Hello,

We sell power distribution units, 1U high, for four-post 19-inch racks. Their front ears carry the front, but the rear hangs free and sags. We need a pair of adjustable rear support rails to ship with each unit, 20,000 kits a year.

The units are 432 mm wide and weigh up to 10 kg. Each side has four tapped M5 holes in a 20 mm square at mid-height. A case screw stands 50 mm behind the centre of that square, within 4 mm of mid-height; its head is 7 mm across and 2 mm high. The body reaches up to 200 mm behind the rear pair of holes, and its sides are clear for 200 mm ahead of the front pair.

Racks follow EIA-310: hole columns 465.1 mm apart, 9.5 mm square holes, a 450 mm opening between the posts. Our fitters use M5 rack screws. From the front face of the rear post to the centre of the unit's hole square is anything from 370 to 620 mm. Everything must stay within the unit's own 44.45 mm of height.

Two people must be able to swap a unit through the front of the rack, with hand tools, leaving the rear post screws alone. Whatever is fixed to the unit's sides goes through the opening with it. They can hold its rear to within 4 mm of the right height. Once set, each rail must keep its length against a 250 N push toward the rear. The metalwork must bond the unit to the rack. Rooms are dry and indoors, and fitters work with bare hands.

The kit shares the unit's carton, which has room for 580 mm of length and 1.2 kg.

We can pay 9 euros a kit. The maker is a sheet-metal pressing shop. It does no welding, and there is money for two sets of press tools, no more.

Regards

## Design

**Nine millimetres a side**

The tightest number in the brief is the width. A 432 mm unit in a 450 mm opening leaves 9 mm on each side for anything that travels with the unit. Height is next: 44.45 mm, less some clearance. So each rail is a thin strip standing on edge.

The load is modest. If I let the rear carry the whole 10 kg, that is 98 N, or 49 N a rail. The front ears are bolted, so the unit and its rails act as a beam between the front and rear posts, and the rails need not hold the unit out as a cantilever. That matters for everything below.

The reach varies by 250 mm. A one-piece bar for the longest rack would be over 620 mm long and would not go into a 580 mm carton. A bought ball-bearing slide is commonly 12.7 mm thick, which is more than 9, and it spends money on motion that is used once. I choose two pressings that telescope: a lipped channel screwed to the unit, and a blade bolted to the rear post. With the clamp out, the unit pulls forward with its channels and the blades stay on the posts, which is the swap that the customer asks for.

There is money for two sets of press tools, so there can be no left and right. Both pressings are symmetrical about their centre line, and the second rail is the first turned over about its length.

**Filling the width**

The channel is 7.5 mm deep in 1.5 mm sheet, which leaves 4.5 mm inside. The screws into the unit are the difficulty, because the blade slides over them. A pan head would block it, and a countersunk M5 head is deeper than the sheet. I press four dimples 1.2 mm out toward the unit and use wafer-head screws, with heads 9 mm across and 1 mm high. The heads then lie 0.2 mm below the sliding face. The total is 7.5 + 1.2 = 8.7 mm a side, or 449.4 mm across unit and channels.

The dimples also hold the web off the unit, and an upright oval hole, 10.5 x 17.5 mm, clears the case screw. Its 2 mm head stays below the blade, whose back runs 2.7 mm from the unit's side.

Thicker sheet is tempting for stiffness. The four pressings weigh about 0.97 kg at 1.5 mm; at 2 mm they would weigh 1.3 kg, over the carton's limit.

**Reaching from 370 to 620 mm**

The channel is 43 mm high outside and 40 mm inside. The blade is a shallow U, 39.4 mm over its turned edges, so there is 0.3 mm above and below. The edges are 3.8 mm deep, and the bends of the channel's lips leave them 0.3 mm sideways. With the webs clamped together, the edges' corners meet those bends after about 0.2 mm of height.

The channel's rear end lies 328 mm behind the centre of the unit's holes. At 620 mm it therefore stands 292 mm from the post, and 185 mm of full turned edge remains inside. The blade's bending moment there is 49 N x 292 mm = 14.3 N·m. Over a section modulus of about 470 mm³ that is 30 MPa, against the 140 MPa that I allow as the least yield of DC01. The channel sees more, at the unit's rear holes: 49 N x 610 mm = 29.9 N·m over about 830 mm³, or 36 MPa. The edges bear on the channel with 14.3 N·m / 185 mm = 77 N at the inner end and 126 N at the mouth. I set 150 mm of guide as the least in service, which allows a reach of 655 mm. Closing, the channel meets the blade's 43 mm high heel, 7.5 mm from the post, so the shortest reach is 336 mm. At 370 mm the blade's nose lies 149 mm ahead of the centre of the unit's holes, where the unit's side is clear.

For blind entry the blade has a flat nose, 37 mm high and tapering to 27 mm. The flat of the channel's web is 37.6 mm high, so the tip finds it with 5.3 mm of error either way. Ramps 10 mm long on the turned edges lead the channel on from the nose.

**Holding the length**

A row of holes and a pin would set the length in steps, and racks come at any depth. One M5 screw through a slot holds it anywhere. The two webs lie face on face, so tightening squeezes steel and closes no gap. At 1.4 N·m the screw pulls about 1.4 / (0.2 x 0.005) = 1,400 N, and with friction of 0.2 that holds 280 N.

The screw's head faces the unit, so it must sit behind the unit's body. The channel has four clamp holes, 63.5 mm apart. The second from the rear is clear of a body reaching 235 mm behind the rear holes, and it serves every depth. The slot runs from 45 to 509 mm from the post, so all four holes lie over it throughout the 370 to 620 mm range.

A toothed washer under the head bites the channel, and another under the thin nut bites the blade. They join the two electrically and resist loosening. The M5 x 8 screw ends 0.1 mm inside the channel's depth.

**Meeting the post**

The blade's flange lies on the front face of the rear post. Its two M5 threads are 31.75 mm apart and 16.55 mm outside the unit's side, which gives 432 + 33.1 = 465.1 mm. The shop does no welding, so weld nuts are out. A self-clinching M5 nut wants about 7.1 mm from its centre to the sheet's edge, and the flange has 5.6 mm. I use rivet bushes, riveted over into a countersink so that the post face stays flush.

A 250 N push bends the flange over the post's edge, 5.55 mm from the web's middle: 1,390 N·mm over 16.1 mm³ is 86 MPa.

**Two dies**

Each pressing runs at 40,000 a year, which pays for progressive dies. The channel comes from galvanised coil and leaves the press finished, with no plating to pay for. That strip wants inside bends of 1.2 mm. Its lips are bent first, then the walls close round a collapsing former, which sizes the sliding fit and must shrink to come out through the 31 mm mouth.

On the blade's shallow edges a 1.2 mm bend would leave only 1.1 mm of straight leg, and 0.75 mm leaves 1.55 mm, so it is cold-rolled DC01, zinc plated after forming. Relief notches end its turned edges. Two ties hold the blank until the last station, and the flange is bent afterwards on the brake. Burrs are coined down on both parts for the fitters' hands.

Bushes, screws, nuts and washers are bought. Assembly goes in this order: rivet two bushes into each plated blade; slide the channel over the nose, rear end first; run it through its travel; fit washer and screw through the second clamp hole; add washer and nut, and tighten. Two rails are boxed with a bag, not drawn, of eight wafer-head screws and four M5 rack screws with cup washers.

**Check against the brief**

- Reach 370 to 620 mm: met, 336 to 655 mm with 150 mm of guide left.
- Height 44.45 mm: met, 43 mm.
- Opening 450 mm: 449.4 mm at nominal size. The 0.6 mm left is thin; to be tested with first parts on a real unit.
- Hole columns, unit holes and case screw: met.
- Body 200 mm behind the rear holes: met, 235 mm.
- Load 10 kg: met by calculation for blade and channel, with the front ears bolted. On the unit's screws, 49 N x 620 mm on four, 14.1 mm from their centre, would be about 540 N each with the whole weight at the rear. But the unit's body ends 410 mm ahead of the post in that rack, so with its weight at mid-length the rear takes less than half, under 270 N a screw, and at 2,000 N of pull friction holds 400 N. That grip, and whether their thin heads and the unit's threads bear the pull, is to be tested.
- Push of 250 N: 280 N at 1.4 N·m, on an assumed friction; to be tested at the longest setting, where 292 mm of blade stands free.
- Entry error 4 mm: met, 5.3 mm.
- Swap through the front: not met between filled neighbours. It takes a screwdriver and an 8 mm socket, but the nut faces the rack's side, where the 43 mm high rail shuts it off from the rear opening at every depth; in the deepest rack the clamp also stands 370 mm ahead of the rear post, and no hand gets that far into a gap 44.45 mm high. The clamp must be one that a long tool frees and tightens again from the rear post's end without taking it apart, and once freed it must let the channel run off the blade, past the slot's closed front end; its parts, hold, bond and price have to be worked out. The present clamp screws come right out and are not captive, a saving that I then give up.
- Bond: unit to channel by the wafer-head screws, channel to blade by the toothed washers, blade to post by the rack screws; to be tested on a rack.
- Dry rooms and bare hands: zinc on both pressings and coined burrs; to be checked on first parts.
- Carton: met, 519 mm and about 1.0 kg.
- Two sets of press tools, no welding: met.
- Price 9 euros: not costed. Like rails, a plain sliding fit and pre-galvanised strip serve it; the new clamp will add to it.

Three weak spots remain. These are supports, not slides: the thin flanges would bend if the blades alone held the unit out, so two people must hold the unit whenever its ears are unbolted. The slot's end is no depth limit either: with the screw in the second hole it leaves only 48 mm of full guide, so the fitting sheet must state the 150 mm. And the collapsing former needs a tryout before the die is signed for.

The model that follows still has the old clamp, and the grip of the wafer-head screws on the unit is not yet settled. Please don't release it until both are: a unit could be stuck in a full rack, or sag at the rear.

design.py (build123d, millimetres) builds the pieces and their assembly, and ends with product, the parts list, where each made piece names the folder of its shop programs. Its other words: bodies: what moves as one, the first standing still; joins: how the copies of a body hold; joints: a tree, each at 0 in the pose drawn; after: joints that move first; holds_by: the pair that keeps a setting, or hand, or load; stops: copies that meet at the end of a range; order: each copy with the way it comes from, and how far; show: about six seconds of the product at work; stands: false if it is held, hung or bolted down; mounted: what a wall, door or bench holds; set: formed after fitting; comes_out: pulls right out; carries: the load of its use; yearly: how many are made in a year; spec: the ratings, loads, sizes and flows of such a product; tools: tool points with their payload.

FILE: design.py
"""Rear support rails for a 1U rack power unit: two like rails, each a channel that slides on a slotted blade."""
from math import pi

from build123d import *


# Both pressings: x along the rail, y from the web's back toward the open side, z from the centre line
T = 1.5  # sheet
BEND_R = 1.2  # inside; the least that the galvanised strip bears, bent across its grain
K = 0.38  # neutral fibre of a bend
CORNER_R = 0.8
RAIL_L, RAIL_W, RAIL_H = 519, 24, 43  # under one rack unit of 44.45

# Channel, from its rear end
CHANNEL_L, CHANNEL_D = 356, 7.5  # with its dimples, it passes the 450 opening between the posts
LIP_H, LIP_R = 6, 1.5
CLAMP_HOLE_D, CLAMP_FIRST, CLAMP_PITCH, CLAMP_COUNT = 6.6, 14.5, 63.5, 4
OVAL_X, OVAL_W, OVAL_H = 278.5, 10.5, 17.5
CHASSIS_X, CHASSIS_PITCH, CHASSIS_HOLE_D = 328, 20, 5.8  # ISO 273 coarse clearance for M5
# Each dimple lies flat on the unit, and sinks the 9 x 1 head of an M5 wafer-head screw below the blade's path
DIMPLE_D, DIMPLE_H = 9.8, 1.2

# Blade, from the flange's face on the post
PLAY = 0.3  # above and below the blade
BLADE_H = RAIL_H - 2 * T - 2 * PLAY
EDGE_D, EDGE_R = 3.8, T / 2  # turned edges; the channel's lips leave them 0.3 of side play
EDGE_FROM, EDGE_TO = 9, 487
EDGE_ARC, EDGE_LEG = pi / 2 * (EDGE_R + K * T), EDGE_D - EDGE_R - T  # as they lie in the blank
RAMP_L = 10  # the edges' front ends are cut on the slant, and lead the channel on from the nose
RELIEF_W = T
RELIEF_Z = BLADE_H / 2 - EDGE_R - 1.5 * T  # reaches half a thickness past the bend
HEEL_L, NOSE_FROM = EDGE_FROM - RELIEF_W, EDGE_TO + RELIEF_W  # the heel stops the channel
NOSE_H = 37  # lies on the flat between the channel's bends
TIP_H, TAPER_L = 27, 21
SLOT_FROM, SLOT_TO, SLOT_W = 45, 509, 5.5
FLANGE_W, FLANGE_R = RAIL_W - T, 2
POST_PITCH = 31.75  # EIA-310: the outer holes of one rack unit
POST_COLUMNS, CHASSIS_W = 465.1, 432  # EIA-310 hole columns, and the unit between the rails
POST_Y = (POST_COLUMNS - CHASSIS_W) / 2 - DIMPLE_H - T

# Standard parts, M5
THREAD_D, THREAD_PITCH = 5, 0.8
SCREW_L = 8  # its tip stays within the channel's depth
HEAD_D, HEAD_H, HEAD_R, CHAMFER = 9.5, 3.7, 2, 0.6
RECESS_D, RECESS_W, RECESS_DEPTH = 4.9, 1, 2.5
WASHER_BORE, WASHER_D = 5.3, 10
TOOTHED_T, TOOTH_ROOT_D, TOOTH_GAP, TEETH = 0.6, 7.6, 1.1, 12
NUT_AF, NUT_H = 8, 2.5  # thin nut
CLINCH_D, CLINCH_H = 8.5, 3.8
CLINCH_SHANK_D, FLARE_D = 6.5, 7.5  # riveted over into a countersink, so it needs no wide margin of sheet

CHANNEL_AT = 74
SCREW_X = CHANNEL_AT + CLAMP_FIRST + CLAMP_PITCH
SLIDE_IN, SLIDE_OUT = HEEL_L - CHANNEL_AT, SLOT_TO - THREAD_D / 2 - SCREW_X
OVERLAP = 150  # the least length of turned edge in the channel in service
FAR_X, FAR_Y = 57, 119

CLAMP_HOLES = [(CLAMP_FIRST + i * CLAMP_PITCH, 0) for i in range(CLAMP_COUNT)]
CHASSIS_HOLES = [(CHASSIS_X + i * CHASSIS_PITCH / 2, j * CHASSIS_PITCH / 2) for i in (-1, 1) for j in (-1, 1)]
FROM_START = (Align.MIN, Align.CENTER)
ON_BASE = (Align.CENTER, Align.CENTER, Align.MIN)
UNDER_BASE = (Align.CENTER, Align.CENTER, Align.MAX)


def make_channel():
    with BuildPart() as channel:
        with BuildSketch(Plane.YZ):
            RectangleRounded(CHANNEL_D, RAIL_H, BEND_R + T, align=FROM_START)
            with Locations((T, 0)):
                RectangleRounded(CHANNEL_D - 2 * T, RAIL_H - 2 * T, BEND_R, align=FROM_START, mode=Mode.SUBTRACT)
                Rectangle(CHANNEL_D, RAIL_H - 2 * LIP_H, align=FROM_START, mode=Mode.SUBTRACT)
        extrude(amount=CHANNEL_L)
        fillet(channel.edges().filter_by(Axis.Y).group_by(lambda e: abs(e.center().Z))[0], LIP_R)
        with BuildSketch(Plane.XZ):
            with Locations(CLAMP_HOLES):
                Circle(CLAMP_HOLE_D / 2)
            with Locations((OVAL_X, 0)):
                SlotOverall(OVAL_H, OVAL_W, rotation=90)
        extrude(amount=-T, mode=Mode.SUBTRACT)
        # Dimples, pressed out toward the unit
        with Locations(Plane.XZ), Locations(CHASSIS_HOLES):
            Cone(DIMPLE_D / 2 + DIMPLE_H, DIMPLE_D / 2, DIMPLE_H, align=ON_BASE)
            with Locations((0, 0, -T)):
                Cone(DIMPLE_D / 2 + DIMPLE_H, DIMPLE_D / 2, DIMPLE_H, align=ON_BASE, mode=Mode.SUBTRACT)
            Hole(CHASSIS_HOLE_D / 2)
    return channel.part


def make_blade():
    with BuildPart() as blade:
        # Heel and flange
        with BuildSketch() as angle:
            Polygon((0, 0), (HEEL_L, 0), (HEEL_L, T), (T, T), (T, FLANGE_W), (0, FLANGE_W), align=None)
            fillet(angle.vertices().sort_by_distance((T, T, 0))[0], BEND_R)
            fillet(angle.vertices().sort_by_distance((0, 0, 0))[0], BEND_R + T)
        extrude(amount=RAIL_H / 2, both=True)
        fillet(blade.edges().filter_by(Axis.X).group_by(Axis.Y)[-1], FLANGE_R)
        fillet(blade.edges().filter_by(Axis.Y).group_by(Axis.X)[-1], CORNER_R)
        with Locations(Plane((0, POST_Y, 0), (0, 0, 1), (-1, 0, 0))), GridLocations(POST_PITCH, 0, 2, 1):
            CounterSinkHole(CLINCH_SHANK_D / 2, FLARE_D / 2, T, 90)
        # Web, with a relief at each end of the turned edges
        with BuildSketch(Plane.XZ):
            with Locations((HEEL_L, 0)):
                Rectangle(NOSE_FROM - HEEL_L, 2 * RELIEF_Z + RELIEF_W, align=FROM_START)
            with Locations((HEEL_L + RELIEF_W / 2, 0), (EDGE_TO + RELIEF_W / 2, 0)):
                with GridLocations(0, 2 * RELIEF_Z + RELIEF_W, 1, 2):
                    Circle(RELIEF_W / 2, mode=Mode.SUBTRACT)
        extrude(amount=-T)
        # Turned edges
        with BuildSketch(Plane.YZ.offset(EDGE_FROM)):
            RectangleRounded(2 * EDGE_D, BLADE_H, EDGE_R + T, align=FROM_START)
            with Locations((T, 0)):
                RectangleRounded(2 * EDGE_D, BLADE_H - 2 * T, EDGE_R, align=FROM_START, mode=Mode.SUBTRACT)
            Rectangle(EDGE_D, BLADE_H, align=FROM_START, mode=Mode.INTERSECT)
        extrude(amount=EDGE_TO - EDGE_FROM)
        fillet(blade.edges().filter_by(Axis.Z).filter_by_position(Axis.Y, EDGE_D, EDGE_D).group_by(Axis.X)[0], CORNER_R)
        # Ramps: a straight cut in the blank, which winds round the bend and runs on up the leg
        bend_y, bend_z = EDGE_R + T, BLADE_H / 2 - EDGE_R - T
        wind = RAMP_L * EDGE_ARC / (EDGE_ARC + EDGE_LEG)
        with BuildSketch(Plane.YZ.offset(EDGE_TO), mode=Mode.PRIVATE) as quadrant:
            with Locations((bend_y, bend_z)):
                Rectangle(EDGE_D, EDGE_D, align=(Align.MAX, Align.MIN))
        ramp = Solid.extrude_linear_with_rotation(quadrant.sketch.face(), (EDGE_TO, bend_y, bend_z), (-wind, 0, 0), 90)
        add([ramp, ramp.mirror(Plane.XY)], mode=Mode.SUBTRACT)
        with BuildSketch():
            Polygon((EDGE_TO - wind, bend_y), (EDGE_TO, bend_y), (EDGE_TO, EDGE_D), (EDGE_TO - RAMP_L, EDGE_D), align=None)
        extrude(amount=BLADE_H / 2, both=True, mode=Mode.SUBTRACT)
        # Nose
        with BuildSketch(Plane.XZ) as nose:
            side = [(NOSE_FROM, NOSE_H / 2), (RAIL_L - TAPER_L, NOSE_H / 2), (RAIL_L, TIP_H / 2)]
            Polygon(*[(x, -z) for x, z in side], *side[::-1], align=None)
            fillet(nose.vertices(), CORNER_R)
        extrude(amount=-T)
        # Clamp slot
        with BuildSketch(Plane.XZ):
            with Locations((SLOT_FROM, 0)):
                SlotOverall(SLOT_TO - SLOT_FROM, SLOT_W, align=FROM_START)
        extrude(amount=-T, mode=Mode.SUBTRACT)
    return blade.part


def make_screw():
    with BuildPart() as screw:
        Cylinder(HEAD_D / 2, HEAD_H, align=ON_BASE)
        fillet(screw.edges().sort_by(Axis.Z)[-1], HEAD_R)
        Cylinder(THREAD_D / 2, SCREW_L, align=UNDER_BASE)
        chamfer(screw.edges().sort_by(Axis.Z)[0], CHAMFER)
        for plane in (Plane.XZ, Plane.YZ):
            with BuildSketch(plane):
                floor = HEAD_H - RECESS_DEPTH
                Polygon((-RECESS_W, floor), (RECESS_W, floor), (RECESS_D / 2, HEAD_H), (-RECESS_D / 2, HEAD_H), align=None)
            extrude(amount=RECESS_W / 2, both=True, mode=Mode.SUBTRACT)
    return screw.part


def make_toothed_washer():
    """Drawn with its teeth pressed flat."""
    with BuildPart() as washer:
        with BuildSketch():
            Circle(WASHER_D / 2)
            Circle(WASHER_BORE / 2, mode=Mode.SUBTRACT)
            with PolarLocations(TOOTH_ROOT_D / 2, TEETH):
                Rectangle(WASHER_D, TOOTH_GAP, align=FROM_START, mode=Mode.SUBTRACT)
        extrude(amount=TOOTHED_T)
    return washer.part


def make_nut():
    with BuildPart() as nut:
        Cylinder(NUT_AF / 2 + CHAMFER, NUT_H, align=ON_BASE)
        chamfer(nut.edges().filter_by(GeomType.CIRCLE), CHAMFER)
        with BuildSketch():
            RegularPolygon(NUT_AF / 2, 6, major_radius=False)
        extrude(amount=NUT_H, mode=Mode.INTERSECT)
        Hole(THREAD_D / 2)
    return nut.part


def make_clinch_nut():
    """Drawn as set. The serrations under its body, which bite the flange, are left off"""
    with BuildPart() as nut:
        Cylinder(CLINCH_D / 2, CLINCH_H, align=ON_BASE)
        Cylinder(CLINCH_SHANK_D / 2, T, align=UNDER_BASE)
        with Locations((0, 0, -T)):
            Cone(FLARE_D / 2, CLINCH_SHANK_D / 2, (FLARE_D - CLINCH_SHANK_D) / 2, align=ON_BASE)
        Hole(THREAD_D / 2)
    return nut.part


# The far rail is a copy of the near one, turned over about its length
NEAR = Pos(0, 0, RAIL_H / 2)
FAR = Pos(FAR_X, FAR_Y, RAIL_H / 2) * Rot(180, 0, 0)
RAILS = (NEAR, FAR)  # the kit's second clamp screw, with its washers and nut, sits in the far rail

if __name__ == "__main__":
    channel, blade, clinch_nut = make_channel(), make_blade(), make_clinch_nut()
    screw, toothed_washer, nut = make_screw(), make_toothed_washer(), make_nut()
    head_side = Pos(SCREW_X, 0, 0) * Rot(90, 0, 0)
    nut_side = Pos(SCREW_X, 2 * T, 0) * Rot(-90, 0, 0)  # a second toothed washer bonds the blade and grips the nut
    post_threads = [Pos(T, T + POST_Y, side * POST_PITCH / 2) * Rot(0, 90, 0) for side in (1, -1)]
    assembly = Compound(children=[
        *[rail * Pos(0, T, 0) * blade for rail in RAILS],  # Rail blade
        *[rail * place * clinch_nut for rail in RAILS for place in post_threads],  # Clinch nut
        *[rail * Pos(CHANNEL_AT, 0, 0) * channel for rail in RAILS],  # Rail channel
        *[rail * place * toothed_washer for place in (head_side, nut_side) for rail in RAILS],  # Toothed washer
        *[rail * head_side * Pos(0, 0, TOOTHED_T) * screw for rail in RAILS],  # Clamp screw
        *[rail * nut_side * Pos(0, 0, TOOTHED_T) * nut for rail in RAILS],  # Nut
    ])

RATED_KG = 10
LOOSE = 360  # one turn of the screw, with the nut held, frees the slide
LOOSEN = {"near screw": -LOOSE, "far screw": -LOOSE, "near clamp": LOOSE, "far clamp": LOOSE}
TIGHTEN = dict.fromkeys(LOOSEN, 0)
SHOW_OUT = EDGE_TO - RAMP_L - OVERLAP - CHANNEL_AT  # the longest setting in service
NUT_OFF = 360 * (SCREW_L - 2 * TOOTHED_T - 2 * T) / THREAD_PITCH
SIDES = [(1, "near", NEAR, 1), (2, "far", FAR, -1)]  # copy, name, place, the way that its open side faces along y


def on_screw(rail):
    return list((rail * Pos(SCREW_X, 0, 0)).position)


product = {
    "name": "Adjustable rear support rail kit, 1U",
    "yearly": 20000,
    "pieces": {
        "Rail blade": {"folder": "blade", "material": "steel DC01", "finish": "zinc steel"},
        "Rail channel": {"folder": "channel", "material": "galvanised steel DX51D", "finish": "galvanised steel"},
        "Clinch nut": {"bought": "serrated rivet bush M5, small body 8.5 x 3.8, for 1.5 sheet",
                       "material": "cold-heading steel C10C", "finish": "zinc steel", "grams": 1.3, "set": True,
                       "threads": [{"male": False, "d": THREAD_D, "pitch": THREAD_PITCH, "from": [0, 0, CLINCH_H], "to": [0, 0, 0]}]},
        "Clamp screw": {"bought": "ISO7045 M5x8", "finish": "zinc steel"},
        "Toothed washer": {"bought": "toothed lock washer DIN 6797 A 5.3", "material": "spring steel", "finish": "zinc steel", "grams": 0.2},
        "Nut": {"bought": "ISO4035 M5", "finish": "zinc steel"},
    },
    "bodies": {
        "blades": ["Rail blade-1", "Rail blade-2"],  # one body only through the rack, which is not drawn
        **{f"{name} channel": [f"Rail channel-{n}", f"Toothed washer-{n}", f"Toothed washer-{n + 2}"] for n, name, _, _ in SIDES},
        **{f"{name} screw": [f"Clamp screw-{n}"] for n, name, _, _ in SIDES},
        **{f"{name} nut": [f"Nut-{n}"] for n, name, _, _ in SIDES},
    },
    "joins": [[f"Clinch nut-{2 * n - k}", f"Rail blade-{n}", "stake"] for n in (1, 2) for k in (1, 0)],
    "joints": [
        # With its clamp screw out, a channel pulls right off the blade; the range is that with the screw in
        *[{"name": f"{name} slide", "type": "slide", "on": "blades", "moves": f"{name} channel", "at": on_screw(rail), "axis": [1, 0, 0],
           "range": [SLIDE_IN, SLIDE_OUT], "after": {f"{name} clamp": LOOSE}, "holds_by": [f"Rail channel-{n}", f"Rail blade-{n}"]} for n, name, rail, _ in SIDES],
        # With its nut off, a screw pulls out, and goes into a clamp hole that lies within the overlap and behind the unit
        *[{"name": f"{name} screw", "type": "hinge", "on": f"{name} channel", "moves": f"{name} screw", "at": on_screw(rail), "axis": [0, way, 0]} for _, name, rail, way in SIDES],
        *[{"name": f"{name} clamp", "type": "screw", "on": f"{name} screw", "moves": f"{name} nut", "at": on_screw(rail), "axis": [0, way, 0],
           "pitch": THREAD_PITCH, "range": [0, NUT_OFF], "comes_out": True} for _, name, rail, way in SIDES],
    ],
    "stops": [
        *[{"joint": f"{name} slide", "at": SLIDE_IN, "between": [f"Rail channel-{n}", f"Rail blade-{n}"]} for n, name, _, _ in SIDES],
        *[{"joint": f"{name} slide", "at": SLIDE_OUT, "between": [f"Clamp screw-{n}", f"Rail blade-{n}"]} for n, name, _, _ in SIDES],
    ],
    "order": [step for n, _, _, way in SIDES for step in (
        {"put": [f"Rail blade-{n}"], "from": [0, 0, 1], "travel": 50},
        {"put": [f"Clinch nut-{2 * n - 1}", f"Clinch nut-{2 * n}"], "from": [1, 0, 0], "travel": 10},
        {"put": [f"Rail channel-{n}"], "from": [1, 0, 0], "travel": RAIL_L - CHANNEL_AT + 10},
        {"put": [f"Toothed washer-{n}"], "from": [0, -way, 0], "travel": 10},
        {"put": [f"Clamp screw-{n}"], "from": [0, -way, 0], "travel": 20},
        {"put": [f"Toothed washer-{n + 2}"], "from": [0, way, 0], "travel": 15},
        {"put": [f"Nut-{n}"], "from": [0, way, 0], "travel": 15},
    )],
    "show": [
        {"move": LOOSEN, "seconds": 0.8},
        {"move": {"near slide": SHOW_OUT, "far slide": SHOW_OUT}, "seconds": 1.6},
        {"move": TIGHTEN, "seconds": 0.8},
        {"move": LOOSEN, "seconds": 0.8},
        {"move": {"near slide": 0, "far slide": 0}, "seconds": 1.4},
        {"move": TIGHTEN, "seconds": 0.6},
    ],
    # Rear supports, not slides: the unit's own ears hold its front, and the flanges take its weight in shear
    "carries": [{"on": ["Rail channel-1", "Rail channel-2"], "newtons": RATED_KG * 9.81}],
    "stands": False,
    "mounted": ["Rail blade-1", "Rail blade-2"],  # in service on the rear posts, flanges outward, the unit between the channels
    "spec": {
        "size": [None, None, RAIL_H],
        "grams": 1000,
        "rated_kg": RATED_KG,
        "loads": [{"joint": f"{name} slide", "newtons": 250} for _, name, _, _ in SIDES],  # a hand's push against the stops
        "mates": [["Rail blade-1", "rack 19 rail"], ["Rail blade-2", "rack 19 rail"], ["Rail channel-1", f"holes {CHASSIS_PITCH}"]],
        # Both clamp screws come out, and are not captive; two people bear the unit and draw it forward with both channels on it
        "swap": {"pull": [1, 0, 0], "grip": "Rail channel-1", "release": "near clamp", "tools": True, "undo": ["Clamp screw-1", "Clamp screw-2"]},
    },
}
